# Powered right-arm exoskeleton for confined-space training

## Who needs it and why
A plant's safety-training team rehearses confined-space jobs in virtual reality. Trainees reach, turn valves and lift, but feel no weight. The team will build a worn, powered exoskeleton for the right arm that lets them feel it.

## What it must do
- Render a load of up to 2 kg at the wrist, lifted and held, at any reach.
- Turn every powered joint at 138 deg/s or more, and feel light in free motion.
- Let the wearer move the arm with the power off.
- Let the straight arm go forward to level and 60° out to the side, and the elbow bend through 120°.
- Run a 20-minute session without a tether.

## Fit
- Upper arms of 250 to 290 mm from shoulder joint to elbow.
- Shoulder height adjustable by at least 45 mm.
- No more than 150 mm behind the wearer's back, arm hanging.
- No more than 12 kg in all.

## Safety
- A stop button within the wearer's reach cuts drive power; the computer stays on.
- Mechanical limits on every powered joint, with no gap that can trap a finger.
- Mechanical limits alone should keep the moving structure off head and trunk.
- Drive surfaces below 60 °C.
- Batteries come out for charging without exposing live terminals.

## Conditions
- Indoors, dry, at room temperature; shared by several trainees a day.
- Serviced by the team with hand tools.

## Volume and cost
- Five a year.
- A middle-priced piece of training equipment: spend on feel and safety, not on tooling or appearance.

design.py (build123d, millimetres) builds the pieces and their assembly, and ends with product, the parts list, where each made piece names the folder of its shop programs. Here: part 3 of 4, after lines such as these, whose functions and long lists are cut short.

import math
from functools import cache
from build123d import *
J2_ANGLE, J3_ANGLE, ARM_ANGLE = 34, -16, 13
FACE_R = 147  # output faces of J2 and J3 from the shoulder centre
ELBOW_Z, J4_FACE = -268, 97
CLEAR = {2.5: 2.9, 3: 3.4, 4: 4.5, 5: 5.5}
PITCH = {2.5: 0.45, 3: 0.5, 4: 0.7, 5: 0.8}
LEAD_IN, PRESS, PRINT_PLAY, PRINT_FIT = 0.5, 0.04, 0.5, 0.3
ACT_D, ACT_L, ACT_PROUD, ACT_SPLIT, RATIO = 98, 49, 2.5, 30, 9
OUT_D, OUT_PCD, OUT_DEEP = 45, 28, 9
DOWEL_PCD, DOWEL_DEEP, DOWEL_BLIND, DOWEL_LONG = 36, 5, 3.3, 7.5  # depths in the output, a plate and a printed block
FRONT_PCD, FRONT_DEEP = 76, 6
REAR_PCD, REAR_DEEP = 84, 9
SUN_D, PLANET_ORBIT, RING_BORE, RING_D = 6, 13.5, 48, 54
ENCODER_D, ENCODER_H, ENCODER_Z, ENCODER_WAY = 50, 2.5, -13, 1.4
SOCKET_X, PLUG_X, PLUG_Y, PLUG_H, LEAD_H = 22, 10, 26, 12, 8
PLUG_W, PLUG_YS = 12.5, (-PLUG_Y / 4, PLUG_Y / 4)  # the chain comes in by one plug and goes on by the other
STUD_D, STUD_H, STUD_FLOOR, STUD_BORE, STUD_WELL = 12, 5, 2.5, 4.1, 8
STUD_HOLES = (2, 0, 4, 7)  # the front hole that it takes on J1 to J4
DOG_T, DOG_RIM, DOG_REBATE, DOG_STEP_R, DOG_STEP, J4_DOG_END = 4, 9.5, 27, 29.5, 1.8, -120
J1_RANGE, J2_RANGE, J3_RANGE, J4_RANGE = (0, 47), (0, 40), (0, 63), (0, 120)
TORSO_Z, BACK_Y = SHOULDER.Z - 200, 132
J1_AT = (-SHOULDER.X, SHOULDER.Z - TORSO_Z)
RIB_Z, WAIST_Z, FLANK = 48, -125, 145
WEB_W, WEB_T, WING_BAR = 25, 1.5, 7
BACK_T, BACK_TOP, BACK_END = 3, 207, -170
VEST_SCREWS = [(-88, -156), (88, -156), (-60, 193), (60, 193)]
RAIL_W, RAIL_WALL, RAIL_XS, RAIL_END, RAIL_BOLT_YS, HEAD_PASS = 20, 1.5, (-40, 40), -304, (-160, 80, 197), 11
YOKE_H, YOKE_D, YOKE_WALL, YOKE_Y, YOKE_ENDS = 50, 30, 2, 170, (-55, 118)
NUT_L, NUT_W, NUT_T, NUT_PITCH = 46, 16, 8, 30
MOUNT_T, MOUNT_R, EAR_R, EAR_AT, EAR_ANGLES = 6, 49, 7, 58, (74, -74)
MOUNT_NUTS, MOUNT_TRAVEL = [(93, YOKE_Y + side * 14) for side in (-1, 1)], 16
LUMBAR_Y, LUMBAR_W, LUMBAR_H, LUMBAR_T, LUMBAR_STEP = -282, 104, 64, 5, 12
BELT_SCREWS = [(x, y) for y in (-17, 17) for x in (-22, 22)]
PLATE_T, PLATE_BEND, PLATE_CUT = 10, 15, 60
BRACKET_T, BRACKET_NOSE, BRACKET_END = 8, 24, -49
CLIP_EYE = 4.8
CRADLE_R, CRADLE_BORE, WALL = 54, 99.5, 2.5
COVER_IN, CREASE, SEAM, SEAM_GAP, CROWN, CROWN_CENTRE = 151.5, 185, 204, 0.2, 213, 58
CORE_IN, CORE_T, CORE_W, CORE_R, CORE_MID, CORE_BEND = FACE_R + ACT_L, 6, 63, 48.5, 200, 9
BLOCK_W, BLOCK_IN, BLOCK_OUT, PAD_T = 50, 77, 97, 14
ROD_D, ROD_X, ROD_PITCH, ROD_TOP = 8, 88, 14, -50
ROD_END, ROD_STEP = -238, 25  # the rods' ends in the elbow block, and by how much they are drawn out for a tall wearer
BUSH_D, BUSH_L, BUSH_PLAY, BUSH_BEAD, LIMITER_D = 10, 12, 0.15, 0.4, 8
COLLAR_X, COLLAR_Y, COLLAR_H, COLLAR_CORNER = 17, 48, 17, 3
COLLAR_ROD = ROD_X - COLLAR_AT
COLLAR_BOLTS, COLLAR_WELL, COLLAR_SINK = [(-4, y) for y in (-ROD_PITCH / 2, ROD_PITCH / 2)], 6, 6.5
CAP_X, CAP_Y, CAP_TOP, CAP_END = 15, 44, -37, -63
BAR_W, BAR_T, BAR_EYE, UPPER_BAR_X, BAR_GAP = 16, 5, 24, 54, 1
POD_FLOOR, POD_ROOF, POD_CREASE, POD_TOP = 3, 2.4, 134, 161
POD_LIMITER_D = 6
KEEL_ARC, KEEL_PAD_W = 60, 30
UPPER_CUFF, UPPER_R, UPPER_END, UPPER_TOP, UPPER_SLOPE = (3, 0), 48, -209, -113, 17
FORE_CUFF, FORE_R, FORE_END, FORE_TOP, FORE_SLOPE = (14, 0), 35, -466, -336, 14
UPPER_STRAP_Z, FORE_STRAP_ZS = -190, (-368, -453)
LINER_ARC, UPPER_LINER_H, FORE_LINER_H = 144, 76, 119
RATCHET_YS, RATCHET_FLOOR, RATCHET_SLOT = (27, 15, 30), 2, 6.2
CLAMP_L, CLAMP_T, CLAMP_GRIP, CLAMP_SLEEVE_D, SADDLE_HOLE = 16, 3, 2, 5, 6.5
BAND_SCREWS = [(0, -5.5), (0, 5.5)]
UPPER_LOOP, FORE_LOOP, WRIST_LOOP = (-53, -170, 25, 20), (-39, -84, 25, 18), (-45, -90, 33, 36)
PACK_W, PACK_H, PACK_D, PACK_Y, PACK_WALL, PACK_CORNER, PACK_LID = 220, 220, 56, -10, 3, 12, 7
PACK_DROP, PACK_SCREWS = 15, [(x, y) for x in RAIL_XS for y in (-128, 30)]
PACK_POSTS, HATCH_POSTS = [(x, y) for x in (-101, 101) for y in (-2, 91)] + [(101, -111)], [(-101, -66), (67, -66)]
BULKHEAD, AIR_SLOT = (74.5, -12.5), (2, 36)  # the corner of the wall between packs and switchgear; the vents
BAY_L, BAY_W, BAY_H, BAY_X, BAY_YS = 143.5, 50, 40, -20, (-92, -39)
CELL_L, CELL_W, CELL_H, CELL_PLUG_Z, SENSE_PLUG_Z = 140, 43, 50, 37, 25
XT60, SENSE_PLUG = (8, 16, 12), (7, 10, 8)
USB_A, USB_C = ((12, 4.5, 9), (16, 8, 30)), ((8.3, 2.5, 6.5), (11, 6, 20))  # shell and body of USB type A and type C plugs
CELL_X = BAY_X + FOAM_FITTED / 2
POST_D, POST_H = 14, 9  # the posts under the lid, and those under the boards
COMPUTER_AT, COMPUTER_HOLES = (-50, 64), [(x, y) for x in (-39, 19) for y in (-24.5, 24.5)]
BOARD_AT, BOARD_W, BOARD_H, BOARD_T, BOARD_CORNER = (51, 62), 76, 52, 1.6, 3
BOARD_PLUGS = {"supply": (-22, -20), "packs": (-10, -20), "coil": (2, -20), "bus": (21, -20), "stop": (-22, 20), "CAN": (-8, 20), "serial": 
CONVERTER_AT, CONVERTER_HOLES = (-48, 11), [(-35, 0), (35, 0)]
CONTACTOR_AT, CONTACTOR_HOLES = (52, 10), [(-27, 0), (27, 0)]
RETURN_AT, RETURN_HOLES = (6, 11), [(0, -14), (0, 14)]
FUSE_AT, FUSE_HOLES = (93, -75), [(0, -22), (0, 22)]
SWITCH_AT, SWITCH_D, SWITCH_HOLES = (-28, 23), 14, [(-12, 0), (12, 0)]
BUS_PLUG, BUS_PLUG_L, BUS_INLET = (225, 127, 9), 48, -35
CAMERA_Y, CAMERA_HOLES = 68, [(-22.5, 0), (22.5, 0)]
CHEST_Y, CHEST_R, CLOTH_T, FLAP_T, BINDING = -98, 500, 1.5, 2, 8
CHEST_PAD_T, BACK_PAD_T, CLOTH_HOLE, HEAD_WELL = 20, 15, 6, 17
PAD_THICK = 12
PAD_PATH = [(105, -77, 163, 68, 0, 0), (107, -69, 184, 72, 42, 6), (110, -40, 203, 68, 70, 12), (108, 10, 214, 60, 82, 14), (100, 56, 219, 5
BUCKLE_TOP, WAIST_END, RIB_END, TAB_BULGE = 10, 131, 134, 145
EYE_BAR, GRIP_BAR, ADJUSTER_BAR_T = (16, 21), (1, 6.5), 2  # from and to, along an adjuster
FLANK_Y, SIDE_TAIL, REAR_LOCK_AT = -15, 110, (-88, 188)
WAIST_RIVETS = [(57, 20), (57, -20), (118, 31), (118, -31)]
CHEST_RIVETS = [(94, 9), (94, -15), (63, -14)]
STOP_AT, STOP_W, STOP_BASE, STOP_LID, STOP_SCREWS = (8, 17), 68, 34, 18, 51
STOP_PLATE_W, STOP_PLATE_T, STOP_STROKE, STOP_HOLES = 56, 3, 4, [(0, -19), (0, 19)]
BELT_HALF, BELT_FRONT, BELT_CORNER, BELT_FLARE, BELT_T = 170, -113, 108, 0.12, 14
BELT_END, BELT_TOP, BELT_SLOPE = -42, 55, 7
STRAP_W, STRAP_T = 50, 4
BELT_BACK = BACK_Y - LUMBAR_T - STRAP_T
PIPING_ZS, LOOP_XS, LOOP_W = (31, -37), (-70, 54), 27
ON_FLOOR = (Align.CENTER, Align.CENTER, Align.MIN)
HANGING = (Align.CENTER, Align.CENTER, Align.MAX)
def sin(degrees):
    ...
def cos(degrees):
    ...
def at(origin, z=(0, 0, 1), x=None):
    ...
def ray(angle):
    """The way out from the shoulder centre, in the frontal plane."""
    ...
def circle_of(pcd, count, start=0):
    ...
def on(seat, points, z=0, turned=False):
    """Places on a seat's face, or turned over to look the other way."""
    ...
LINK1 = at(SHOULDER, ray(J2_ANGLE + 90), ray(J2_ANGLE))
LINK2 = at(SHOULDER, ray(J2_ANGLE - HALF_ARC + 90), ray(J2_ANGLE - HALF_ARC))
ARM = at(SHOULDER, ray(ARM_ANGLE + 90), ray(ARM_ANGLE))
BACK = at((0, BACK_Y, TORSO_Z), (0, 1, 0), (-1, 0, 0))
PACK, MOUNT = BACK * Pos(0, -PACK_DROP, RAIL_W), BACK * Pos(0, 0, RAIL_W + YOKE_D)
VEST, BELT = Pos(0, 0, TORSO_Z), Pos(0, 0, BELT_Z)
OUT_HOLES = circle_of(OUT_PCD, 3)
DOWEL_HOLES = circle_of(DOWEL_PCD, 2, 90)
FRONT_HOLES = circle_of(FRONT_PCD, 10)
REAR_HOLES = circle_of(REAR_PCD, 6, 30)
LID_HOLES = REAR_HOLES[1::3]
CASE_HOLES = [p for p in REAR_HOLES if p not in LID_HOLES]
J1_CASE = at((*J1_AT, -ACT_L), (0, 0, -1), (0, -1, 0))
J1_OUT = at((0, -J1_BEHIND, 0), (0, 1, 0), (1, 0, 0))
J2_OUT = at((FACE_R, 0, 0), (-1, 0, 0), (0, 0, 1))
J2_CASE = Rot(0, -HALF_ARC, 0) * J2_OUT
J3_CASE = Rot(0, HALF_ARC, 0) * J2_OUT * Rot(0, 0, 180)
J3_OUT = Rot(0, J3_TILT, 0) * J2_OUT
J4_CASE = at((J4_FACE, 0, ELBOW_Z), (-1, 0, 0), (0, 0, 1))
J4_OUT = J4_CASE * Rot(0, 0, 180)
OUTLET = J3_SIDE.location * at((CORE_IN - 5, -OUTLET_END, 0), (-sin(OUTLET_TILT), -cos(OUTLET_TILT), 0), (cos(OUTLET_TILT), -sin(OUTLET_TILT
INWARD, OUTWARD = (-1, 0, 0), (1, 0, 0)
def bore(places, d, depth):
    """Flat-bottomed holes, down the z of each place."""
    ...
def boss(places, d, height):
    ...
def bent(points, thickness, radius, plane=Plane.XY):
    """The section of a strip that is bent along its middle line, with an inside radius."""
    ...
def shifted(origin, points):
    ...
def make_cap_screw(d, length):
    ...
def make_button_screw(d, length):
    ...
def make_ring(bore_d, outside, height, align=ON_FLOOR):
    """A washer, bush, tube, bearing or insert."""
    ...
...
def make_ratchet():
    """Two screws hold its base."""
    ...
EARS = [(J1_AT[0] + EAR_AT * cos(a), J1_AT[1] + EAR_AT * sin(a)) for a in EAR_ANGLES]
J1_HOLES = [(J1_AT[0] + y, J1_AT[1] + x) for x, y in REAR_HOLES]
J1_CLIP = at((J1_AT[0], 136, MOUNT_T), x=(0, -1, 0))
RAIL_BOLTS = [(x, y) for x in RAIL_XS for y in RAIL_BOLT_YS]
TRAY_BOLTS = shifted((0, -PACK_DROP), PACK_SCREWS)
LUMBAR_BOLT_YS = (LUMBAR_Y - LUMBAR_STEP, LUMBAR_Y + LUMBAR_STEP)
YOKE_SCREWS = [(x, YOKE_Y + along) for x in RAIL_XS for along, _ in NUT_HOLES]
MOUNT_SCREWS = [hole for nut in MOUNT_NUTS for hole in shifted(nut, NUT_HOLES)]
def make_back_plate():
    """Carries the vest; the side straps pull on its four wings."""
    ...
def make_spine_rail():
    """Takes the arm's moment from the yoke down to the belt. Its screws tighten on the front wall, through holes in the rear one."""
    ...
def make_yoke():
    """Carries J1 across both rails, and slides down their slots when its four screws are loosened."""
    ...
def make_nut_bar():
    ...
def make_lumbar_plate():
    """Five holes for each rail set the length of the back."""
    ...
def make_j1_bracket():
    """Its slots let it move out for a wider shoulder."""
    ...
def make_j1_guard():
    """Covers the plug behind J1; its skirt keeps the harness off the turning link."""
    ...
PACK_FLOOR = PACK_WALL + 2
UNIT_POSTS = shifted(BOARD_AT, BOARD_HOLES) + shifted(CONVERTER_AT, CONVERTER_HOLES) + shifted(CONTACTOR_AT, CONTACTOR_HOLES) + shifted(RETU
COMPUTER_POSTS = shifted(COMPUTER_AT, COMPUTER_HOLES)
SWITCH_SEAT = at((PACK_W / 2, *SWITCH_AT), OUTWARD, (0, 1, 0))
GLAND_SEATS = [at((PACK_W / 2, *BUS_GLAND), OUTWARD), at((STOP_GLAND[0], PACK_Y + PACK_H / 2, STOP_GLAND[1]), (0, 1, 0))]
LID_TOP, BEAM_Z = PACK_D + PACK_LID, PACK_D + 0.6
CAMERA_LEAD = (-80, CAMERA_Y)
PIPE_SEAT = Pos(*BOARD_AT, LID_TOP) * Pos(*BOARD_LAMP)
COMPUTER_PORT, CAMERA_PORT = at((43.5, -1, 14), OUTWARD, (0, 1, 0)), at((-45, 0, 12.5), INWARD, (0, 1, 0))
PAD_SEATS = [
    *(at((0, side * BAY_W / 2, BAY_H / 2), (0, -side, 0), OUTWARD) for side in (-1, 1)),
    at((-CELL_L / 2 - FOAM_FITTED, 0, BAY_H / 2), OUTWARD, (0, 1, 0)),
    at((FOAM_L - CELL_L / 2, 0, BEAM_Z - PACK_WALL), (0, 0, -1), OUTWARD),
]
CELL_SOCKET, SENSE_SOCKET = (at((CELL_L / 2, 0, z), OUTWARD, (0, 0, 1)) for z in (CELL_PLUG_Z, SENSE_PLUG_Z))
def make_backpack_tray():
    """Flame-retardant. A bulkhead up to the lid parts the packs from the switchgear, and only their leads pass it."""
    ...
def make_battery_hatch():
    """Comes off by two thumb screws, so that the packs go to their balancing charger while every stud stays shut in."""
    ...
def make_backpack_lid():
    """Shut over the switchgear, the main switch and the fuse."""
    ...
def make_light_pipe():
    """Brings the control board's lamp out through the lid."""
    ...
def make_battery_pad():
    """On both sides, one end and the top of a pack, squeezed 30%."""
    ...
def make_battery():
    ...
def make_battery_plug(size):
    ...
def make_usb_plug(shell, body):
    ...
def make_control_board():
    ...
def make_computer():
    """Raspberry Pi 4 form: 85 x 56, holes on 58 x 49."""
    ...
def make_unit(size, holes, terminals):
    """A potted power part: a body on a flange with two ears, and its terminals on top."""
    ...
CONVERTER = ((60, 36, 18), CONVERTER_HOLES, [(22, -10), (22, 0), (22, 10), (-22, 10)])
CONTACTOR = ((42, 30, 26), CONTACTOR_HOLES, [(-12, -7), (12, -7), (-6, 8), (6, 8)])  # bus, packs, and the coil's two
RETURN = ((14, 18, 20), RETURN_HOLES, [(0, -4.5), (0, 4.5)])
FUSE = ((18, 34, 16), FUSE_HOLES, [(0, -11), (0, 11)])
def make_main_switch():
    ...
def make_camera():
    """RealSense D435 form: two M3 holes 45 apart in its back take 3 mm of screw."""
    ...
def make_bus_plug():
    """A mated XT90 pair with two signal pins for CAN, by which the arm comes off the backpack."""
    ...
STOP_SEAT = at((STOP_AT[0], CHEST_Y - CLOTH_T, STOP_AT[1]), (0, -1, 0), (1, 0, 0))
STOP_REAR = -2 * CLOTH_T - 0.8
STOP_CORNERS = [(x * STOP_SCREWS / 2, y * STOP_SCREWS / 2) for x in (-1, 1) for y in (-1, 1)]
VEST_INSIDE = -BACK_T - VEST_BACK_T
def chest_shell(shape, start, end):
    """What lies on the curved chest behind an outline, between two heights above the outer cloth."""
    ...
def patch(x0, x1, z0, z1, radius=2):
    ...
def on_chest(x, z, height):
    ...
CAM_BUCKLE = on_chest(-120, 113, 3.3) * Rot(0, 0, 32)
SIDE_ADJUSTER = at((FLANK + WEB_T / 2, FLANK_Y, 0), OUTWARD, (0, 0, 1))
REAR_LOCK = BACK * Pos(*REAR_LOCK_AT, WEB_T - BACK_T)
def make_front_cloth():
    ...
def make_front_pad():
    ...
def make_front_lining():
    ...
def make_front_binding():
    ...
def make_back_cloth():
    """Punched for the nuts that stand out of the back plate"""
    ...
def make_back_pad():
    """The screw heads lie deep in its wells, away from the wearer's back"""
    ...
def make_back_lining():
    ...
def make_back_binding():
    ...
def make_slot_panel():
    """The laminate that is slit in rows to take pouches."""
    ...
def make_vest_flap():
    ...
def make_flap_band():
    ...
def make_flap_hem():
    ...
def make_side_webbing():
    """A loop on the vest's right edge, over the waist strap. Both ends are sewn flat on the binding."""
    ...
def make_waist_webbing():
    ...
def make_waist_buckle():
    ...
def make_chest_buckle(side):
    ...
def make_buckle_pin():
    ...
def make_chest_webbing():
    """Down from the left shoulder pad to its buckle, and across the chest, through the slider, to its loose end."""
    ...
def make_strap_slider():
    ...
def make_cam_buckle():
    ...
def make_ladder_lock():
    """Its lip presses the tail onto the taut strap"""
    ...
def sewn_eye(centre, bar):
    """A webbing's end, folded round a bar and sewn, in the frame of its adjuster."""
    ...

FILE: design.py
def adjuster_eye():
    return sewn_eye((sum(EYE_BAR) / 2, ADJUSTER_BAR_T / 2), (EYE_BAR[1] - EYE_BAR[0], ADJUSTER_BAR_T))


def make_adjusted_strap(reach, tail):
    """Comes in under an adjuster, turns round its bar, and lies back on itself as a tail."""
    under, over, turn, back = -WEB_T / 2, ADJUSTER_BAR_T + WEB_T / 2, GRIP_BAR[1] + 1.7, WEB_T / 2 + 0.1
    with BuildPart() as strap:
        extrude(bent([(-reach, under), (turn, under), (turn, over), (0, over), (-4, back), (-tail, back)], WEB_T, 0.9, Plane.YZ), WEB_W / 2, both=True)
    return strap.part


def make_side_strap():
    """From a wing of the back plate to its adjuster on the flank; the tail lets it out by 90"""
    wing = BACK_Y - BACK_T / 2 - FLANK_Y
    with BuildPart() as strap:
        add(make_adjusted_strap(wing - BACK_T / 2 - WEB_T / 2, SIDE_TAIL))
        add(sewn_eye((-wing, -WEB_T / 2), (BACK_T, WING_BAR)))
    return strap.part


def make_side_tab(buckle_end):
    """From the outer half of a quick-release buckle, round the vest's edge, to an adjuster."""
    start, end = on_chest(buckle_end, 0, BUCKLE_TOP / 2).position, (SIDE_ADJUSTER * Pos(0, EYE_BAR[1] + WEB_T / 2, ADJUSTER_BAR_T / 2)).position
    with BuildPart() as tab:
        with BuildSketch():
            with BuildLine():
                Spline(start, (TAB_BULGE, -66), end, tangents=((1, 0.27), (0, 1)))
            trace(line_width=WEB_T)
        extrude(amount=WEB_W / 2, both=True)
        add(SIDE_ADJUSTER * adjuster_eye())
    return tab.part


def make_right_shoulder_tab():
    """From the cam buckle up onto the pad."""
    sections = [CAM_BUCKLE * Pos(0, EYE_BAR[1] + WEB_T / 2, ADJUSTER_BAR_T / 2), on_chest(-112, 162, 4), Pos(-110, -80.4, 178) * Rot(62, 0, 0)]
    with BuildPart() as tab:
        for place in sections:
            with BuildSketch(Plane(place * Rot(-90, 0, 0))):
                Rectangle(WEB_W, WEB_T)
        loft(ruled=True)
        add(CAM_BUCKLE * adjuster_eye())
    return tab.part


def make_right_shoulder_strap():
    """From the chest buckle through the cam buckle; its tail is folded back down toward the chest buckle."""
    with BuildPart() as strap:
        add(CAM_BUCKLE * make_adjusted_strap(46, 28))
        add(chest_shell(patch(-109, -85, RIB_Z + 43, 157, 0), 1.6, 3.1))
        add(Pos(0, 0, RIB_Z) * make_chest_buckle(-1), mode=Mode.SUBTRACT)
    return strap.part


def make_left_shoulder_tab():
    """From the pad, over the top of the back, down to its ladder lock"""
    end = (VEST.inverse() * REAR_LOCK * Pos(0, EYE_BAR[1] + WEB_T / 2, ADJUSTER_BAR_T / 2)).position
    with BuildPart() as tab:
        extrude(bent([(86, 227), (112, 222), (end.Y, 222), (end.Y, end.Z)], WEB_T, 6, Plane.YZ.offset(end.X)), WEB_W / 2, both=True)
        add(VEST.inverse() * REAR_LOCK * adjuster_eye())
    return tab.part


@cache
def make_shoulder_foam(side, skin=CLOTH_T):
    with BuildPart() as pad:
        for x, y, z, width, lean, roll in PAD_PATH:
            with BuildSketch(Plane(Pos(side * x, y, z) * Rot(0, side * roll, 0) * Rot(-lean, 0, 0))):
                RectangleRounded(width - 2 * skin, PAD_THICK - 2 * skin, PAD_THICK / 2 - skin - 0.5)
        loft()
    return pad.part


def make_shoulder_sleeve(side):
    with BuildPart() as sleeve:
        add(make_shoulder_foam(side, 0))
        add(make_shoulder_foam(side), mode=Mode.SUBTRACT)
    return sleeve.part


# The bought stop station


def stop_plan(z, inset=0):
    with BuildSketch(Plane.XY.offset(z)) as plan:
        RectangleRounded(STOP_W - 2 * inset, STOP_W - 2 * inset, 8 - inset)
    return plan.sketch


STOP_LEAD = at((-STOP_W / 2, 0, 12), INWARD)


def make_stop_base():
    with BuildPart() as base:
        extrude(stop_plan(0), STOP_BASE)
        extrude(stop_plan(WALL, WALL), STOP_BASE, mode=Mode.SUBTRACT)
        boss(on(Pos(), STOP_CORNERS, STOP_BASE), 13, STOP_BASE)
        boss(on(Pos(), STOP_HOLES, 12), 10, 12)
        bore(on(Pos(), STOP_CORNERS, STOP_BASE), 4, 12)
        bore(on(Pos(), STOP_HOLES, 0, True), 4, 10)
        bore([STOP_LEAD], 6, WALL)
    return base.part


def make_stop_lid():
    top = STOP_BASE + STOP_LID
    with BuildPart() as lid:
        extrude(stop_plan(STOP_BASE), STOP_LID)
        fillet(lid.edges().group_by(Axis.Z)[-1], 2)
        extrude(stop_plan(STOP_BASE, WALL), STOP_LID - WALL, mode=Mode.SUBTRACT)
        boss(on(Pos(), STOP_CORNERS, top - WALL), 13, STOP_LID - WALL)
        bore(on(Pos(), STOP_CORNERS, top), CLEAR[4], STOP_LID)
        bore(on(Pos(), STOP_CORNERS, top), 8.5, 3)
        bore([Pos(0, 0, top)], 22, WALL)  # the 22 mm panel hole of IEC 60947-5-1
    return lid.part


def make_stop_switch():
    """The collar, and the normally closed contact under it."""
    with BuildPart() as switch:
        with Locations((0, 4)):
            Box(29, 36, 6, align=ON_FLOOR)
        Cylinder(11, WALL, align=HANGING)
        with Locations((0, 0, -WALL)):
            Box(28, 24, 30, align=HANGING)
        bore([Pos(0, 0, 6)], 16, 14)
    return switch.part


def make_stop_button():
    with BuildPart() as button:
        with BuildSketch(Plane.XZ):
            with BuildLine():
                Polyline((0, 25), (0, -4), (7.9, -4), (7.9, 10), (14, 10), (20, 15), (20, 21))
                RadiusArc((0, 25), (20, 21), 52)
            make_face()
        revolve()
    return button.part


def make_stop_plate():
    """Clamps the cloth to the stop box, and spreads a blow on the button over the pad"""
    with BuildPart() as plate:
        with BuildSketch():
            RectangleRounded(STOP_PLATE_W - 16, STOP_PLATE_W, 10)
        extrude(amount=STOP_PLATE_T)
        bore(on(Pos(), STOP_HOLES, STOP_PLATE_T), CLEAR[4], STOP_PLATE_T)
    return plate.part


# The bought hip belt, part by part


def belt_plan(z, out):
    half, front = BELT_HALF + BELT_FLARE * z + out, BELT_FRONT - BELT_FLARE * z / 2 - out
    with BuildSketch(Plane.XY.offset(z)) as plan:
        with Locations((0, (front + BELT_BACK + out) / 2)):
            RectangleRounded(2 * half, BELT_BACK + out - front, BELT_CORNER + out)
    return plan.sketch


def belt_ring(low, high, inner, outer):
    with BuildPart() as ring:
        loft([belt_plan(low, outer), belt_plan(high, outer)], ruled=True)
        loft([belt_plan(low - 1, inner), belt_plan(high + 1, inner)], ruled=True, mode=Mode.SUBTRACT)
    return ring.part


def belt_holes(d):
    """Punched by hand in the bought belt when the lumbar plate is fitted"""
    bore([at((x, BACK_Y, z), (0, 1, 0)) for x, z in BELT_SCREWS], d, 2 * BELT_T)

def make_belt_pad():
    with BuildPart() as pad:
        add(belt_ring(BELT_END, BELT_TOP + 30, -BELT_T, 0))
        split(bisect_by=Plane((0, 15, BELT_TOP), z_dir=(0, -sin(BELT_SLOPE), cos(BELT_SLOPE))), keep=Keep.BOTTOM)
        fillet(pad.faces().sort_by(Axis.Z)[-1].edges(), 5)
        with Locations((0, BELT_FRONT, 0)):
            Box(6, 60, 200, mode=Mode.SUBTRACT)
        belt_holes(HEAD_WELL)
    return pad.part


def make_belt_piping(z):
    with BuildPart() as piping:
        add(belt_ring(z - 2.5, z + 2.5, 0, 2.5))
        with Locations((0, BELT_FRONT, 0)):
            Box(30, 60, 200, mode=Mode.SUBTRACT)
    return piping.part


def make_belt_strap():
    with BuildPart() as strap:
        add(belt_ring(-STRAP_W / 2, STRAP_W / 2, 0, STRAP_T))
        bore([at((x, BELT_FRONT - 10, z), (0, -1, 0)) for x in (90, 110, 128) for z in (-11, 11)], 4, 60)
        belt_holes(CLEAR[5])
    return strap.part


def make_belt_loop(x):
    with BuildPart() as loop:
        add(belt_ring(PIPING_ZS[1] + 2.5, PIPING_ZS[0] - 2.5, 0, STRAP_T + 1.5))
        with Locations((x, BELT_FRONT, 0)):
            Box(LOOP_W, 60, 200, mode=Mode.INTERSECT)
        add(belt_ring(-STRAP_W / 2, STRAP_W / 2, -1, STRAP_T), mode=Mode.SUBTRACT)
    return loop.part


TAIL_Y = BELT_FRONT - STRAP_T - 4
TAIL_HOLES = [(-64, -1), (-86, -10), (-108, -19), (-129, -30), (-55, -22), (-77, -29), (-99, -38), (-121, -48)]
BELT_BUCKLE = Pos(22, TAIL_Y - STRAP_T - 2.5, 20) * Rot(0, -32, 0)
COIL = at((28, -156, -3), (-0.1, -sin(25), cos(25)))


def make_belt_tail():
    """The free end of the strap: one turn in front of the buckle, then through its keeper."""
    with BuildPart() as tail:
        with BuildSketch(Plane.XZ.offset(-TAIL_Y)):
            with BuildLine():
                upper = Spline((12, 20), (-45, 20), (-88, 2), (-149, -31), (-192, -63))
                tip = Spline(upper @ 1, (-199, -90), (-189, -101.4), (-172, -99))
                lower = Spline(tip @ 1, (-127, -63), (-90, -43), (-44, -29), (12, -28))
                Line(lower @ 1, upper @ 0)
            make_face()
            with Locations(*TAIL_HOLES):
                Circle(2, mode=Mode.SUBTRACT)
        extrude(amount=STRAP_T)
        with Locations((-27, TAIL_Y - 1, -4)):
            Box(17, 14, STRAP_W + 6)
        with Locations(COIL):
            Cylinder(31, STRAP_W)
            Cylinder(31 - STRAP_T, STRAP_W, mode=Mode.SUBTRACT)
        bore([COIL * Rot(0, 0, a) * at((0, -32, z), (0, -1, 0)) for a in (0, 45) for z in (-11, 11)], 4, 8)
        add(belt_ring(BELT_END, BELT_TOP, -BELT_T, STRAP_T), mode=Mode.SUBTRACT)
    return tail.part


def make_belt_buckle():
    with BuildPart() as buckle:
        with BuildLine(Plane.XZ) as frame:
            FilletPolyline((-20, 0), (20, 0), (20, 24), (-20, 24), radius=6, close=True)
        with BuildSketch(Plane(frame.wire() @ 0, z_dir=frame.wire() % 0)):
            Circle(2.5)
        sweep(path=frame.wire())
        with BuildLine(Plane.XZ) as prong:
            FilletPolyline((6, 24), (22, 54), (32, 53), radius=4)
        with BuildSketch(Plane(prong.wire() @ 0, z_dir=prong.wire() % 0)):
            Circle(1.4)
        sweep(path=prong.wire())
    return buckle.part


def cable(d, finish, *runs):
    """A cable through runs of (body, frame, points); at each point it heads from the one before to the one after."""
    stations = [(body, (frame * Pos(*p)).position) for body, frame, *points in runs for p in points]
    through = []
    for k, (body, p) in enumerate(stations):
        before, after = stations[max(k - 1, 0)][1], stations[min(k + 1, len(stations) - 1)][1]
        way = sum((leg.normalized() for leg in (p - before, after - p) if leg.length), Vector())
        through.append([body, list(p), list(way.normalized())])
    return {"d": d, "finish": finish, "through": through}


def copies(name, first, last=None):
    """copies("Rod", 3) is Rod-1 to Rod-3; copies("Rod", 2, 3) is Rod-2 and Rod-3."""
    return [f"{name}-{k}" for k in (range(first, last + 1) if last else range(1, first + 1))]


def heading(place):
    return list(Plane(place).z_dir)


def put(names, place, travel):
    """A step of the order: the copies come down the z of a place."""
    return {"put": names, "from": heading(place), "travel": travel}


def made(folder, material, finish):
    return {"folder": folder, "material": material, "finish": finish}


def bought(name, material, finish, grams, **more):
    return {"bought": name, "material": material, "finish": finish, "grams": grams, **more}


def tapped(d, places, depth):
    return [{"male": False, "d": d, "pitch": PITCH[d], "from": list(p.position), "to": list((p * Pos(0, 0, -depth)).position)} for p in places]


if __name__ == "__main__":
    FLIP, WORLD = Rot(180, 0, 0), Pos()
    cases = [MOUNT * J1_CASE, LINK2 * J2_CASE, LINK2 * J3_CASE, ARM * J4_CASE]
    outputs = [LINK1 * J1_OUT, LINK1 * J2_OUT, ARM * J3_OUT, ARM * J4_OUT]
    hinge = ARM * at((UPPER_BAR_X + BAR_T, 0, ELBOW_Z), OUTWARD, (0, 0, 1))
    collar = ARM * COLLAR_SEAT
    posts = [place * Pos(*FRONT_HOLES[k], -ACT_PROUD) for place, k in zip(cases, STUD_HOLES)]
    sockets = [place * Pos(SOCKET_X, y, -ACT_L) for place in cases for y in reversed(PLUG_YS)]
    usb_a, usb_c = PACK * Pos(*COMPUTER_AT, POST_H) * COMPUTER_PORT, PACK * Pos(0, CAMERA_Y, LID_TOP) * CAMERA_PORT
    lumbar, yoke = BACK * Pos(0, LUMBAR_Y), BACK * Pos(0, 0, RAIL_W)
    nut_bars = [p * Rot(0, 0, 90) for p in on(yoke, [(x, YOKE_Y) for x in RAIL_XS], -RAIL_WALL - NUT_T)] + on(MOUNT, MOUNT_NUTS, -YOKE_WALL - NUT_T)
    ratchets, anchors = ([ARM * seat for seat in seats] for seats in (RATCHET_SEATS, ANCHOR_SEATS))
    stop = VEST * STOP_SEAT
    stop_top = stop * Pos(0, 0, STOP_BASE + STOP_LID)
    bays = on(PACK, [(CELL_X, y) for y in BAY_YS], PACK_WALL)
    waist, ribs = ([VEST * Pos(0, 0, z) * Rot(0, turn, 0) for turn in (0, 180)] for z in (WAIST_Z, RIB_Z))
    adjusters = [place * SIDE_ADJUSTER for place in waist + ribs]
    rivets = [place * on_chest(x, z, BUCKLE_TOP) for place in waist for x, z in WAIST_RIVETS]
    rivets += [VEST * on_chest(side * x, RIB_Z + z, BUCKLE_TOP) for side in (-1, 1) for x, z in CHEST_RIVETS]
    vest_seats, belt_seats = on(BACK, VEST_SCREWS, -BACK_T - CLOTH_T, True), on(lumbar, BELT_SCREWS, -LUMBAR_T - STRAP_T, True)

    case, case_back, case_lid, driver = make_actuator_case(), make_actuator_back(), make_actuator_lid(), make_actuator_driver()
    stator, rotor, output, plug = make_actuator_stator(), make_actuator_rotor(), make_actuator_output(), make_motor_plug()
    ring_gear, planet = make_ring(RING_BORE, RING_D, 10), make_ring(6, RING_BORE - 2 * PLANET_ORBIT - 0.2, 9.5)
    output_bearing, rotor_bearing = make_ring(OUT_D + 0.06, 58, 7), make_ring(SUN_D, 13, 5)
    rod, ratchet, strap_clamp, pad, battery = make_rod(), make_ratchet(), make_strap_clamp(), make_battery_pad(), make_battery()
    gland, buckle, rivet, cam_buckle = make_gland(), make_waist_buckle(), make_buckle_pin(), make_cam_buckle()
    encoder, post, rail, nut_bar = make_output_encoder(), make_stop_post(), make_spine_rail(), make_nut_bar()
    side_strap, waist_tab, rib_tab, lock = make_side_strap(), make_side_tab(WAIST_END), make_side_tab(RIB_END), make_ladder_lock()

    assembly = Compound(children=[
        BACK * Pos(0, 0, -BACK_T) * make_back_plate(),  # Back plate-1
        *[p * make_clinch_nut(5) for p in on(BACK, VEST_SCREWS) + on(BACK, RAIL_BOLTS, -BACK_T, True)],  # Plate nut
        *[p * make_clinch_nut(4) for p in on(BACK, TRAY_BOLTS, -BACK_T, True)],  # Tray nut
        lumbar * Pos(0, 0, -LUMBAR_T) * make_lumbar_plate(),  # Lumbar plate-1
        *[BACK * Pos(x, 0) * rail for x in RAIL_XS],  # Spine rail
        *[p * make_button_screw(5, 8) for p in on(BACK, RAIL_BOLTS, RAIL_WALL)],  # Rail screw
        *[p * make_button_screw(5, 6) for p in on(BACK, [(x, y) for x in RAIL_XS for y in LUMBAR_BOLT_YS], RAIL_WALL)],  # Lumbar screw
        yoke * make_yoke(),  # Yoke-1
        *[place * nut_bar for place in nut_bars],  # Nut bar
        *[p * make_ring(5.3, 10, 1) for p in on(yoke, YOKE_SCREWS, YOKE_WALL)],  # Yoke washer
        *[p * make_cap_screw(5, 12) for p in on(yoke, YOKE_SCREWS, YOKE_WALL + 1)],  # Yoke screw
        *[p * make_ring(5.3, 15, 1.2) for p in vest_seats + belt_seats],  # Wide washer
        *[p * Pos(0, 0, 1.2) * make_button_screw(5, 8) for p in vest_seats],  # Harness screw
        *[p * Pos(0, 0, 1.2) * make_button_screw(5, 10) for p in belt_seats],  # Belt screw
        MOUNT * make_j1_bracket(),  # J1 bracket-1
        *[p * make_ring(5.3, 15, 2) for p in on(MOUNT, MOUNT_SCREWS, MOUNT_T)],  # Bracket washer
        *[p * make_cap_screw(5, 20) for p in on(MOUNT, MOUNT_SCREWS, MOUNT_T + 2)],  # Bracket screw
        *[p * make_cap_screw(4, 14) for p in on(MOUNT, J1_HOLES, MOUNT_T)],  # J1 case screw
        MOUNT * Pos(*J1_AT, MOUNT_T) * make_j1_guard(),  # J1 guard-1
        *[p * make_insert(4) for p in on(MOUNT, EARS, MOUNT_T, True)],  # Guard insert
        *[p * make_button_screw(4, 12) for p in on(MOUNT, EARS, 0, True)],  # Guard screw
        *[place * case for place in cases],  # Actuator case
        *[place * case_back for place in cases],  # Actuator back
        *[place * case_lid for place in cases],  # Actuator lid
        *[place * driver for place in cases],  # Actuator driver
        *[place * stator for place in cases],  # Actuator stator
        *[place * Pos(0, 0, -23.5) * ring_gear for place in cases],  # Actuator ring gear
        *[place * Pos(0, 0, -10) * output_bearing for place in cases],  # Actuator output bearing
        *[place * Pos(0, 0, -36) * rotor_bearing for place in cases],  # Actuator rear bearing
        *[place * Pos(0, 0, ENCODER_Z) * encoder for place in cases],  # Actuator output encoder
        *[place * rotor for place in cases],  # Actuator rotor
        *[place * output for place in outputs],  # Actuator output
        *[place * Pos(0, 0, -13) * rotor_bearing for place in outputs],  # Actuator front bearing
        *[place * Pos(0, 0, ENCODER_Z) * make_ring(OUT_D + 2, ENCODER_D, ENCODER_H) for place in outputs],  # Actuator encoder ring
        *[p * planet for place in outputs for p in on(place, circle_of(2 * PLANET_ORBIT, 3, 60), -23)],  # Actuator planet
        *[place * plug for place in sockets[:-1]],  # Motor plug
        sockets[-1] * plug,  # End plug-1
        *[place * post for place in (posts[0], *posts[2:])],  # Stop post
        *[place * Pos(0, 0, STUD_FLOOR) * make_button_screw(4, 8) for place in (posts[0], *posts[2:])],  # Post screw
        posts[1] * make_j2_post(),  # J2 post-1
        outputs[0] * make_j1_dog(),  # J1 dog-1
        outputs[1] * make_j2_dog(),  # J2 dog-1
        outputs[2] * make_j3_dog(),  # J3 dog-1
        outputs[3] * make_j4_dog(),  # J4 dog-1
        *[p * make_dowel(12) for p in on(outputs[0], DOWEL_HOLES, -DOWEL_DEEP)],  # J1 dowel
        *[p * make_dowel(12) for p in on(outputs[1], DOWEL_HOLES, -DOWEL_DEEP)],  # J2 dowel
        *[p * make_dowel(16) for place in outputs[2:] for p in on(place, DOWEL_HOLES, -DOWEL_DEEP)],  # Block dowel
        *[p * make_dowel(12) for p in on(outputs[1], BRACKET_DOWELS, DOG_T + 1)],  # Lap dowel
        LINK1 * make_link1_plate(),  # Link 1 plate-1
        outputs[1] * Pos(0, 0, DOG_T) * make_j2_bracket(),  # J2 bracket-1
        LINK1 * make_link1_sleeve(),  # Link 1 sleeve-1
        LINK1 * make_sleeve_lid(),  # Sleeve lid-1
        *[p * make_button_screw(5, 22) for p in on(outputs[0], OUT_HOLES, DOG_T + PLATE_T)],  # J1 output screw
        *[p * make_button_screw(5, 20) for p in on(outputs[1], OUT_HOLES, DOG_T + BRACKET_T)],  # J2 output screw
        *[LINK1 * p * make_cap_screw(4, 16) for p in LAP_SEATS],  # Lap screw
        *[LINK1 * p * make_insert(3) for p in SLEEVE_SEATS],  # Sleeve insert
        *[LINK1 * p * Pos(0, 0, 5) * make_cap_screw(3, 10) for p in SLEEVE_SEATS],  # Sleeve screw
        *[p * make_cable_clip() for p in (*(LINK1 * seat for seat in CLIP_SEATS), LINK2 * CORE_CLIP, MOUNT * J1_CLIP)],  # Cable clip
        LINK2 * make_link2_cover(),  # Link 2 cover-1
        LINK2 * make_link2_core(),  # Link 2 core-1
        LINK2 * make_link2_lid(),  # Link 2 lid-1
        LINK2 * OUTLET * make_grommet(),  # Cable grommet-1
        LINK2 * OUTLET * Pos(0, 0, 1) * Rot(0, 0, 165) * make_cable_tie(),  # Cable tie-1
        *[LINK2 * p * make_insert(3) for p in CORE_SEATS],  # Core insert
        *[LINK2 * p * Pos(0, 0, CORE_T) * make_button_screw(3, 12) for p in CORE_SEATS],  # Core screw
        *[p * make_cap_screw(4, 14) for place in cases[1:3] for p in on(place, CASE_HOLES, -ACT_L - CORE_T, True)],  # Case screw
        *[p * make_button_screw(4, 25) for place in cases[1:3] for p in on(place, LID_HOLES, FACE_R - CROWN, True)],  # Lid screw
        ARM * make_shoulder_block(),  # Shoulder block-1
        *[ARM * p * make_insert(3) for p in SHOULDER_INSERTS],  # Shoulder insert
        ARM * SIDE_SEAT * make_button_screw(3, 6),  # Side screw-1
        *[p * make_button_screw(5, 25) for place in outputs[2:] for p in on(place, OUT_HOLES, DOG_T + PAD_T)],  # Block screw
        *[p * make_ring(5.3, LIMITER_D + PRESS, PAD_T) for place in outputs[2:] for p in on(place, OUT_HOLES, DOG_T)],  # Crush sleeve
        *[ARM * p * make_rod_bush() for p in BUSH_SEATS],  # Rod bush
        *[p * rod for p in on(ARM, ROD_PLACES, ROD_END)],  # Rod
        collar * make_rod_collar(),  # Rod collar-1
        collar * at((COLLAR_ROD, ROD_PITCH + ROD_D / 2 + 10, COLLAR_H / 2), (0, 1, 0)) * make_cap_screw(4, 10),  # Collar screw-1
        *[p * make_cap_screw(3, 16) for p in on(collar, COLLAR_BOLTS, COLLAR_H - COLLAR_SINK)],  # Collar bolt
        ARM * make_rod_cap(),  # Rod cap-1
        *[p * make_cap_screw(4, 16) for p in on(ARM, ROD_PLACES, CAP_TOP - 5)],  # Cap screw
        ARM * make_elbow_block(),  # Elbow block-1
        *[ARM * p * make_cap_screw(4, 12) for p in ROD_PIN_SEATS],  # Rod screw
        *[ARM * p * make_insert(4) for p in UPPER_INSERTS],  # Block insert
        hinge * Pos(0, 0, -BAR_T) * make_upper_bar(),  # Upper bar-1
        hinge * Pos(0, 0, BAR_GAP) * Rot(0, 0, 180) * make_forearm_bar(),  # Forearm bar-1
        hinge * make_hinge_bush(),  # Hinge bush-1
        hinge * make_hinge_pin(),  # Hinge pin-1
        hinge * Pos(0, 0, -BAR_T) * FLIP * make_ring(8.4, 16, 1.6),  # Hinge washer-1
        hinge * Pos(0, 0, -BAR_T - 1.6) * FLIP * make_lock_nut(),  # Hinge nut-1
        ARM * make_upper_cuff(),  # Upper cuff-1
        *[ARM * p * make_button_screw(4, 14) for p in UPPER_SEATS],  # Upper cuff screw
        ARM * Pos(*UPPER_CUFF, UPPER_END + 2) * Rot(0, 0, 359 - KEEL_ARC / 2 - LINER_ARC) * make_upper_liner(),  # Upper liner-1
        ARM * make_elbow_pod(),  # Elbow pod-1
        *[p * make_ring(4.2, POD_LIMITER_D + PRESS, POD_FLOOR) for p in on(cases[3], REAR_HOLES, -ACT_L, True)],  # Pod sleeve
        *[p * make_cap_screw(4, 10) for p in on(cases[3], CASE_HOLES, -ACT_L - POD_FLOOR, True)],  # J4 case screw
        ARM * make_pod_lid(),  # Pod lid-1
        ARM * POD_INLET * make_wall_grommet(5, 7, WALL + 0.2),  # Pod grommet-1
        *[p * make_cap_screw(4, 16) for p in on(cases[3], LID_HOLES, J4_FACE - POD_TOP + 5, True)],  # Pod screw
        *[ARM * p * make_insert(4) for p in FOOT_INSERTS + FORE_INSERTS],  # Forearm insert
        *[ARM * p * Pos(0, 0, BAR_T) * make_button_screw(4, 10) for p in FOOT_INSERTS + FORE_INSERTS[2:]],  # Bar screw
        *[ARM * p * make_ring(4.3, 9, 0.8) for p in FOOT_SEATS],  # Foot washer
        *[ARM * p * Pos(0, 0, 0.8) * make_cap_screw(4, 25) for p in FOOT_SEATS],  # Foot screw
        ARM * make_forearm_cuff(),  # Forearm cuff-1
        ARM * Pos(*FORE_CUFF, FORE_END + 2) * Rot(0, 0, 356 - KEEL_ARC / 2 - LINER_ARC) * make_forearm_liner(),  # Forearm liner-1
        ARM * Pos(*FORE_CUFF, FORE_END + 2) * at((keel_face(FORE_R), 0, FORE_LINER_H / 2), INWARD, (0, 0, 1)) * make_keel_pad(),  # Keel pad-1
        *[ARM * p * make_insert(3) for seats in SADDLE_INSERTS for p in seats],  # Cuff insert
        *[place * ratchet for place in ratchets],  # Ratchet buckle
        *[p * make_button_screw(3, 8) for place in ratchets for p in on(place, BAND_SCREWS, RATCHET_FLOOR)],  # Ratchet screw
        *[p * make_ring(3.2, CLAMP_SLEEVE_D, CLAMP_GRIP) for place in anchors for p in on(place, BAND_SCREWS)],  # Strap sleeve
        *[place * Pos(0, 0, CLAMP_GRIP) * strap_clamp for place in anchors],  # Strap clamp
        *[p * make_button_screw(3, 10) for place in anchors for p in on(place, BAND_SCREWS, CLAMP_GRIP + CLAMP_T)],  # Strap screw
        ARM * make_band(0, UPPER_LOOP, 80),  # Upper arm strap-1
        ARM * make_band(1, FORE_LOOP, 161, 5),  # Forearm strap-1
        ARM * make_band(2, WRIST_LOOP, 100, 36),  # Wrist strap-1
        ARM * Pos(FORE_LOOP[0] + FORE_LOOP[3], RATCHET_YS[1] + RATCHET_SLOT - FORE_LOOP[3], FORE_STRAP_ZS[0]) * make_strap_pad(),  # Strap pad-1
        PACK * make_backpack_tray(),  # Backpack tray-1
        PACK * make_backpack_lid(),  # Backpack lid-1
        PACK * PIPE_SEAT * make_light_pipe(),  # Light pipe-1
        PACK * make_battery_hatch(),  # Battery hatch-1
        *[p * make_insert(4) for p in on(PACK, HATCH_POSTS, PACK_D)],  # Hatch insert
        *[p * make_thumb_screw() for p in on(PACK, HATCH_POSTS, LID_TOP)],  # Thumb screw
        *[p * make_button_screw(4, 30) for p in on(PACK, PACK_SCREWS, PACK_FLOOR)],  # Tray screw
        *[p * make_insert(3) for p in on(PACK, UNIT_POSTS, POST_H) + on(PACK, PACK_POSTS, PACK_D)],  # Tray insert
        *[p * make_insert(2.5) for p in on(PACK, COMPUTER_POSTS, POST_H)],  # Computer insert
        *[p * make_cap_screw(3, 6) for p in on(PACK, UNIT_POSTS, POST_H + BOARD_T)],  # Unit screw
        *[p * make_cap_screw(2.5, 6) for p in on(PACK, COMPUTER_POSTS, POST_H + BOARD_T)],  # Computer screw
        *[p * make_button_screw(3, 12) for p in on(PACK, PACK_POSTS, LID_TOP)],  # Backpack screw
        *[p * seat * pad for seat in PAD_SEATS for p in bays],  # Battery pad
        *[p * battery for p in bays],  # Battery
        *[p * CELL_SOCKET * make_battery_plug(XT60) for p in bays],  # Battery plug
        *[p * SENSE_SOCKET * make_battery_plug(SENSE_PLUG) for p in bays],  # Sense plug
        PACK * Pos(*BOARD_AT, POST_H) * make_control_board(),  # Control board-1
        PACK * Pos(*COMPUTER_AT, POST_H) * make_computer(),  # Computer-1
        PACK * Pos(*CONVERTER_AT, POST_H) * make_unit(*CONVERTER),  # Converter-1
        PACK * Pos(*CONTACTOR_AT, POST_H) * make_unit(*CONTACTOR),  # Contactor-1
        PACK * Pos(*RETURN_AT, POST_H) * make_unit(*RETURN),  # Return block-1
        PACK * Pos(*FUSE_AT, POST_H) * make_unit(*FUSE),  # Fuse holder-1
        PACK * SWITCH_SEAT * make_main_switch(),  # Main switch-1
        *[p * make_button_screw(3, 10) for p in on(PACK * SWITCH_SEAT, SWITCH_HOLES)],  # Switch screw
        PACK * Pos(0, CAMERA_Y, LID_TOP) * make_camera(),  # Depth camera-1
        *[p * make_button_screw(3, 6) for p in on(PACK * Pos(0, CAMERA_Y), CAMERA_HOLES, LID_TOP - PACK_WALL, True)],  # Camera screw
        usb_a * make_usb_plug(*USB_A),  # Computer plug-1
        usb_c * make_usb_plug(*USB_C),  # Camera plug-1
        PACK * Pos(*CAMERA_LEAD, LID_TOP) * make_wall_grommet(3, 12, PACK_WALL),  # Camera grommet-1

        *[PACK * p * gland for p in GLAND_SEATS],  # Cable gland
        *[PACK * p * Pos(0, 0, -PACK_WALL) * FLIP * make_thin_nut(12, 18, 6) for p in GLAND_SEATS],  # Gland nut
        MOUNT * Pos(*BUS_PLUG) * Rot(90, 0, 0) * make_bus_plug(),  # Bus plug-1
        VEST * make_front_cloth(),  # Front cloth-1
        VEST * make_front_pad(),  # Front pad-1
        VEST * make_front_lining(),  # Front lining-1
        VEST * make_front_binding(),  # Front binding-1
        BACK * Pos(0, 0, -BACK_T - CLOTH_T) * make_back_cloth(),  # Back cloth-1
        BACK * Pos(0, 0, VEST_INSIDE) * make_back_lining(),  # Back lining-1
        BACK * Pos(0, 0, VEST_INSIDE + CLOTH_T) * make_back_pad(),  # Back pad-1
        BACK * Pos(0, 0, VEST_INSIDE) * make_back_binding(),  # Back binding-1
        VEST * make_slot_panel(),  # Slot panel-1
        VEST * make_vest_flap(),  # Vest flap-1
        VEST * make_flap_band(),  # Flap band-1
        VEST * make_flap_hem(),  # Flap hem-1
        VEST * make_waist_webbing(),  # Waist webbing-1
        VEST * make_shoulder_sleeve(-1),  # Right shoulder pad-1
        VEST * make_shoulder_sleeve(1),  # Left shoulder pad-1
        VEST * make_shoulder_foam(-1),  # Right shoulder foam-1
        VEST * make_shoulder_foam(1),  # Left shoulder foam-1
        *[place * side_strap for place in adjusters],  # Side strap
        *[place * waist_tab for place in waist],  # Waist tab
        *[place * rib_tab for place in ribs],  # Rib tab
        VEST * make_right_shoulder_tab(),  # Right shoulder tab-1
        VEST * make_right_shoulder_strap(),  # Right shoulder strap-1
        VEST * make_left_shoulder_tab(),  # Left shoulder tab-1
        REAR_LOCK * make_adjusted_strap(85, 70),  # Left shoulder strap-1
        *[place * buckle for place in waist],  # Waist buckle
        VEST * Pos(0, 0, RIB_Z) * make_chest_buckle(-1),  # Right chest buckle-1
        VEST * Pos(0, 0, RIB_Z) * make_chest_buckle(1),  # Left chest buckle-1
        *[place * rivet for place in rivets],  # Buckle pin
        VEST * make_chest_webbing(),  # Chest webbing-1
        VEST * make_strap_slider(),  # Strap slider-1
        VEST * make_side_webbing(),  # Side webbing-1
        *[place * cam_buckle for place in (VEST * CAM_BUCKLE, adjusters[1])],  # Cam buckle
        *[place * lock for place in (adjusters[0], *adjusters[2:], REAR_LOCK)],  # Ladder lock
        stop * make_stop_base(),  # Stop box-1
        stop * STOP_LEAD * make_wall_grommet(3, 6, WALL),  # Stop grommet-1
        stop * make_stop_lid(),  # Stop box lid-1
        stop_top * make_stop_switch(),  # Stop switch-1
        stop_top * make_stop_button(),  # Stop button-1
        *[p * make_button_screw(4, 25) for p in on(stop_top, STOP_CORNERS, -3)],  # Stop lid screw
        stop * Pos(0, 0, STOP_REAR) * FLIP * make_stop_plate(),  # Stop plate-1
        *[p * make_button_screw(4, 14) for p in on(stop, STOP_HOLES, STOP_REAR - STOP_PLATE_T, True)],  # Stop box screw
        BELT * make_belt_pad(),  # Belt pad-1
        BELT * make_belt_piping(PIPING_ZS[0]),  # Upper piping-1
        BELT * make_belt_piping(PIPING_ZS[1]),  # Lower piping-1
        BELT * make_belt_strap(),  # Belt strap-1
        BELT * make_belt_loop(LOOP_XS[0]),  # Right belt loop-1
        BELT * make_belt_loop(LOOP_XS[1]),  # Left belt loop-1
        BELT * make_belt_tail(),  # Belt tail-1
        BELT * BELT_BUCKLE * make_belt_buckle(),  # Belt buckle-1
    ])

    ACTUATOR = "planetary servo actuator 98 x 49, 9:1 reducer, 48 V, 13 N m, CAN driver, winding thermistor, rotor encoder and absolute output encoder"
    HIP_BELT, QUICK_BUCKLE = "padded hip belt with leather strap", "quick-release buckle, pinned"
    STOP_STATION = "emergency stop station 68 x 68, 40 mm head, 1 NC 24 V 3 A"
    PLATE, BENT_PLATE, PRINT_BLACK = "aluminium 6061-T6", "aluminium 5052-H32", "#1c1c1d plastic"
    CLOTH, WEBBING, BUCKLE = "#1b1c1b fabric", "#232324 fabric", "#252524 plastic"
    JOINTS = ("J1", "J2", "J3", "J4")
    RANGES, CASE_BODIES = (J1_RANGE, J2_RANGE, J3_RANGE, J4_RANGE), ("mount", "link 2", "link 2", "forearm")

    def case_parts(k):
        return [f"Actuator {part}-{k}" for part in ("case", "back", "lid", "driver", "stator", "ring gear", "output bearing", "rear bearing", "output encoder")]

    def output_parts(k):
        return [f"Actuator output-{k}", f"Actuator front bearing-{k}", f"Actuator encoder ring-{k}", *copies("Actuator planet", 3 * k - 2, 3 * k)]

    def actuator(k):
        return [*case_parts(k), f"Actuator rotor-{k}", *output_parts(k)]

    def stop_post(k):
        """The post of actuator k, and its screw."""
        return ["J2 post-1"] if k == 2 else [f"{name}-{max(k - 1, 1)}" for name in ("Stop post", "Post screw")]

    def fit_stop(k):
        """A dog's dowels are pressed in on the bench, and slip into the output. It covers its post; only J2's goes in through it."""
        post_steps = [put([name], cases[k - 1], 15) for name in stop_post(k)]
        dog_steps = [{"group": f"dog {k}", "steps": [{"put": [dogs[k - 1]]}, put(dowels[k - 1], cases[k - 1], 15)]}, put([f"@dog {k}"], cases[k - 1], 15)]
        return dog_steps + post_steps if k == 2 else post_steps + dog_steps

    def fit_adjuster(adjuster, tab, place):
        """A tab is sewn round its adjuster's bar, and then to the vest."""
        return [{"group": tab, "steps": [{"put": [adjuster]}, {"put": [tab], "in_place": "threaded"}]}, put([f"@{tab}"], place, 25)]

    def band_parts(k):
        pairs = [copy for name in ("Ratchet screw", "Strap sleeve", "Strap screw") for copy in copies(name, 2 * k + 1, 2 * k + 2)]
        return [bands[k], f"Ratchet buckle-{k + 1}", f"Strap clamp-{k + 1}", *pairs, *copies("Cuff insert", 4 * k + 1, 4 * k + 4)]

    def clamp_steps(k):
        return [put(copies("Strap sleeve", 2 * k + 1, 2 * k + 2), anchors[k], 6), put([f"Strap clamp-{k + 1}"], anchors[k], 6), put(copies("Strap screw", 2 * k + 1, 2 * k + 2), anchors[k], 14)]

    def saddle_steps(k):
        """The inserts for band k, and its ratchet."""
        first = 4 * k + 1
        return [put(copies("Cuff insert", first, first + 1), anchors[k], 10), put(copies("Cuff insert", first + 2, first + 3), arm_front, 10),
                put([f"Ratchet buckle-{k + 1}"], arm_front, 15), put(copies("Ratchet screw", 2 * k + 1, 2 * k + 2), arm_front, 20)]

    def axis(name, base, moves, place, way, span=None):
        return {"name": name, "type": "hinge", "on": base, "moves": moves, "at": list(place.position), "axis": list(way), **({"range": list(span)} if span else {})}

    dowels = [copies("J1 dowel", 2), copies("J2 dowel", 2), copies("Block dowel", 2), copies("Block dowel", 3, 4)]
    dogs = [f"{joint} dog-1" for joint in JOINTS]
    tray_inserts = copies("Tray insert", 17) + copies("Computer insert", 4) + copies("Hatch insert", 2)
    shoulder_pads = ["Right shoulder pad-1", "Left shoulder pad-1"]
    side_straps, side_tabs = copies("Side strap", 4), copies("Waist tab", 2) + copies("Rib tab", 2)
    side_adjusters = ["Ladder lock-1", "Cam buckle-2", *copies("Ladder lock", 2, 3)]
    bands = ["Upper arm strap-1", "Forearm strap-1", "Wrist strap-1"]
    buckles = ["Waist buckle-1", "Waist buckle-2", "Left chest buckle-1", "Right chest buckle-1"]
    buckle_pins = [copies("Buckle pin", first, last) for first, last in ((1, 4), (5, 8), (12, 14), (9, 11))]
    belt = ["Belt pad-1", "Upper piping-1", "Lower piping-1", "Belt strap-1", "Right belt loop-1", "Left belt loop-1", "Belt tail-1", "Belt buckle-1"]
    ways = [Vector(0, 1, 0), ray(J2_ANGLE), ray(J3_ANGLE), ray(ARM_ANGLE)]
    arm_out, arm_in, arm_front = (ARM * at((0, 0, 0), way) for way in (OUTWARD, INWARD, (0, 1, 0)))
    link2_out = LINK2 * at((0, 0, 0), OUTWARD)
    lead, plug_in, plug_out = -ACT_L - CORE_T - 3, SOCKET_X - PLUG_X / 2, SOCKET_X + PLUG_X / 2
    RED, BLACK = "red rubber", "black rubber"

    def pack_cable(d, finish, *points):
        return cable(d, finish, ("torso", PACK, *points))

    def terminal(origin, unit, k, above=0):
        return (*shifted(origin, unit[2])[k], POST_H + unit[0][2] + 3 + above)

    def socket(name, pin=0):
        """Straight up out of a plug of the control board, so far from its middle."""
        x, y = shifted(BOARD_AT, [BOARD_PLUGS[name]])[0]
        return [(x + pin, y, POST_H + BOARD_T + above) for above in (0, 12)]

    def clipped(body, seat, side):
        return (body, seat, (-4, side, CLIP_EYE), (4, side, CLIP_EYE))

    def through_bulkhead(plug_size, y, z):
        return [(x, y, PACK_WALL + z) for x in (CELL_X + CELL_L / 2 + plug_size[2], BULKHEAD[0] - PACK_WALL, BULKHEAD[0] + PACK_WALL / 2)]

    def cell_lead(k, side):
        return through_bulkhead(XT60, BAY_YS[k] + side * XT60[1] / 4, CELL_PLUG_Z)

    def sense_lead(k):
        return through_bulkhead(SENSE_PLUG, BAY_YS[k], SENSE_PLUG_Z)

    def header_pin(x):
        return (COMPUTER_AT[0] + x, COMPUTER_AT[1] + 24.5, POST_H + BOARD_T + 8.5)

    sleeve_clips = [LINK1 * seat for seat in CLIP_SEATS]
    switch_studs = [(PACK_W / 2 - PACK_WALL - 24, SWITCH_AT[0] + side * 12, SWITCH_AT[1]) for side in (-1, 1)]
    pack_top = PACK_Y + PACK_H / 2
    wrist = list((ARM * Pos(*FORE_CUFF, FORE_STRAP_ZS[1])).position)

    product = {
        "name": "Upper-limb work exoskeleton",
        "yearly": 5,
        "pieces": {
            "Back plate": made("back_plate", PLATE, "aluminium"),
            "Lumbar plate": made("lumbar_plate", PLATE, "aluminium"),
            "J1 bracket": made("j1_bracket", PLATE, "aluminium"),
            "Stop plate": made("stop_plate", BENT_PLATE, "aluminium"),
            "Link 1 plate": made("link1_plate", BENT_PLATE, "#5b5960 anodised aluminium"),
            "J2 bracket": made("j2_bracket", PLATE, "#141414 anodised aluminium"),
            "Link 2 core": made("link2_core", BENT_PLATE, "aluminium"),
            "Rod": made("rod", "aluminium 7075-T6", "aluminium"),
            "Rod collar": made("rod_collar", PLATE, "#141414 anodised aluminium"),
            "Upper bar": made("upper_bar", PLATE, "#7d7a74 anodised aluminium"),
            "Forearm bar": made("forearm_bar", PLATE, "#7d7a74 anodised aluminium"),
            "Hinge pin": made("hinge_pin", "stainless steel 303", "stainless steel"),
            "Stop post": made("stop_post", "free-cutting steel 11SMnPb30", "zinc steel"),
            "J2 post": made("j2_post", "free-cutting steel 11SMnPb30", "zinc steel"),
            **{f"{joint} dog": made(f"{joint.lower()}_dog", PLATE, "#141414 anodised aluminium") for joint in JOINTS},
            "Spine rail": made("spine_rail", PLATE, "#141414 anodised aluminium"),
            "Yoke": made("yoke", PLATE, "#141414 anodised aluminium"),
            "Nut bar": made("nut_bar", PLATE, "aluminium"),
            "Strap clamp": made("strap_clamp", PLATE, "#141414 anodised aluminium"),
            "Link 1 sleeve": made("link1_sleeve", "PLA", PRINT_BLACK),
            "Sleeve lid": made("sleeve_lid", "PLA", PRINT_BLACK),
            # What touches an actuator is PETG, which bears 70 C; the drivers cut their current back to keep the cases under 60.
            "J1 guard": made("j1_guard", "PETG", PRINT_BLACK),
            "Link 2 cover": made("link2_cover", "PETG", PRINT_BLACK),
            "Link 2 lid": made("link2_lid", "PETG", PRINT_BLACK),
            "Shoulder block": made("shoulder_block", "PETG", "#2e2e2f plastic"),
            "Rod cap": made("rod_cap", "PLA", "#2e2e2f plastic"),
            "Elbow block": made("elbow_block", "PETG", "#2e2e2f plastic"),
            "Elbow pod": made("elbow_pod", "PETG", PRINT_BLACK),
            "Pod lid": made("pod_lid", "PETG", PRINT_BLACK),
            "Upper cuff": made("upper_cuff", "PETG", "#111112 plastic"),
            "Forearm cuff": made("forearm_cuff", "PETG", "#111112 plastic"),
            "Upper liner": made("upper_liner", "foam", "black foam"),
            "Forearm liner": made("forearm_liner", "foam", "black foam"),
            "Keel pad": made("keel_pad", "foam", "black foam"),
            "Backpack tray": made("backpack_tray", "ABS V0", PRINT_BLACK),
            "Backpack lid": made("backpack_lid", "ABS V0", PRINT_BLACK),
            "Battery hatch": made("battery_hatch", "ABS V0", PRINT_BLACK),
            "Battery pad": made("battery_pad", "foam", "black foam"),
            "Front cloth": made("front_cloth", "fabric", CLOTH),
            "Front pad": made("front_pad", "foam", "black foam"),
            "Front lining": made("front_lining", "fabric", CLOTH),
            "Back cloth": made("back_cloth", "fabric", CLOTH),
            "Back lining": made("back_lining", "fabric", CLOTH),
            "Back pad": made("back_pad", "foam", "black foam"),
            "Slot panel": made("slot_panel", "fabric", "#0b0b0b fabric"),
            "Vest flap": made("vest_flap", "fabric", "#262725 fabric"),
            "Flap band": made("flap_band", "fabric", "#1f201e fabric"),
            "Flap hem": made("flap_hem", "fabric", "#262725 fabric"),
            "Control board": made("control_board", "FR4", "#1f6b3a plastic"),
            "Actuator case": bought(ACTUATOR, "aluminium", "#302f2e paint", 135, threads=tapped(4, on(WORLD, FRONT_HOLES, -ACT_PROUD), FRONT_DEEP)),
            "Actuator back": bought(ACTUATOR, "aluminium", "#302f2e paint", 125, threads=tapped(4, on(WORLD, REAR_HOLES, -ACT_L, True), REAR_DEEP)),
            "Actuator lid": bought(ACTUATOR, "aluminium", "#302f2e paint", 16),
            "Actuator driver": bought(ACTUATOR, "FR4", "green paint", 20),
            "Actuator stator": bought(ACTUATOR, "copper", "copper", 150),
            "Actuator ring gear": bought(ACTUATOR, "steel", "steel", 36),
            "Actuator output bearing": bought(ACTUATOR, "steel", "blackened steel", 38),
            "Actuator rear bearing": bought(ACTUATOR, "steel", "steel", 3),
            "Actuator front bearing": bought(ACTUATOR, "steel", "steel", 3),
            "Actuator rotor": bought(ACTUATOR, "steel", "blackened steel", 88),
            "Actuator output": bought(ACTUATOR, "aluminium", "#302f2e paint", 51, threads=tapped(5, on(WORLD, OUT_HOLES), OUT_DEEP)),
            "Actuator planet": bought(ACTUATOR, "steel", "steel", 15),
            "Actuator output encoder": bought(ACTUATOR, "FR4", "green paint", 0.2),
            "Actuator encoder ring": bought(ACTUATOR, "steel", "blackened steel", 4),
            "Motor plug": bought("XT30 (2+2) right-angle plug, keyed, 48 V 30 A with CAN", "PA6", "black plastic", 3),
            "End plug": bought("XT30 (2+2) plug with 120 ohm CAN terminator", "PA6", "black plastic", 3),
            "Bus plug": bought("XT90 (2+2) plug pair in line, 60 V 45 A with CAN", "PA6", "#e8a91c plastic", 15),
            "Battery": bought("lithium-polymer pack 6S 22.2 V 4500 mAh, 140 x 43 x 50, with protection board, XT60 socket and a socket for balancing and thermistor", "plastic", "#24407a plastic", 650),
            "Battery plug": bought("XT60 plug, keyed, 60 V 30 A", "PA6", "#e8a91c plastic", 4),
            "Sense plug": bought("signal plug, keyed", "PA6", "white plastic", 1),
            "Computer plug": bought("USB 3 type A plug", "PVC", "black plastic", 6),
            "Camera plug": bought("USB type C plug", "PVC", "black plastic", 3),
            "Computer": bought("single-board computer 85 x 56 with Wi-Fi, 5 V 3 A", "FR4", "green paint", 50),
            "Converter": bought("DC-DC converter 36-60 V in, 12 V 1 A and 5 V 5 A out, fused", "aluminium", "aluminium", 70),
            "Contactor": bought("DC contactor 60 V 50 A, coil 12 V 0.15 A", "PBT-GF30 V0", "black plastic", 85),
            "Return block": bought("bus bar with two studs, 60 V 50 A", "PBT-GF30 V0", "black plastic", 18),
            "Fuse holder": bought("blade fuse holder with fuse 58 V 15 A", "PBT-GF30 V0", "black plastic", 25),
            "Main switch": bought("battery isolator switch 60 V 50 A", "PBT-GF30 V0", "#b02018 plastic", 40, threads=tapped(3, on(WORLD, SWITCH_HOLES, -PACK_WALL), 8)),
            "Depth camera": bought("depth camera with inertial unit 90 x 25 x 25, USB 5 V 0.7 A", "aluminium", "aluminium", 72, threads=tapped(3, on(WORLD, CAMERA_HOLES, 0, True), 4)),
            "Stop box": bought(STOP_STATION, "PC", "#202020 plastic", 45, threads=tapped(4, on(WORLD, STOP_CORNERS, STOP_BASE), 12) + tapped(4, on(WORLD, STOP_HOLES, 0, True), 10)),
            "Stop box lid": bought(STOP_STATION, "PC", "#e9b712 plastic", 30),
            "Stop switch": bought(STOP_STATION, "PA6", "black plastic", 30),
            "Stop button": bought(STOP_STATION, "PA6", "#c5303a plastic", 12),
            "Crush sleeve": bought("knurled heat-set compression limiter M5, 8 x 14", "brass", "brass", 3),
            "Pod sleeve": bought("knurled heat-set compression limiter M4, 6 x 3", "brass", "brass", 0.4),
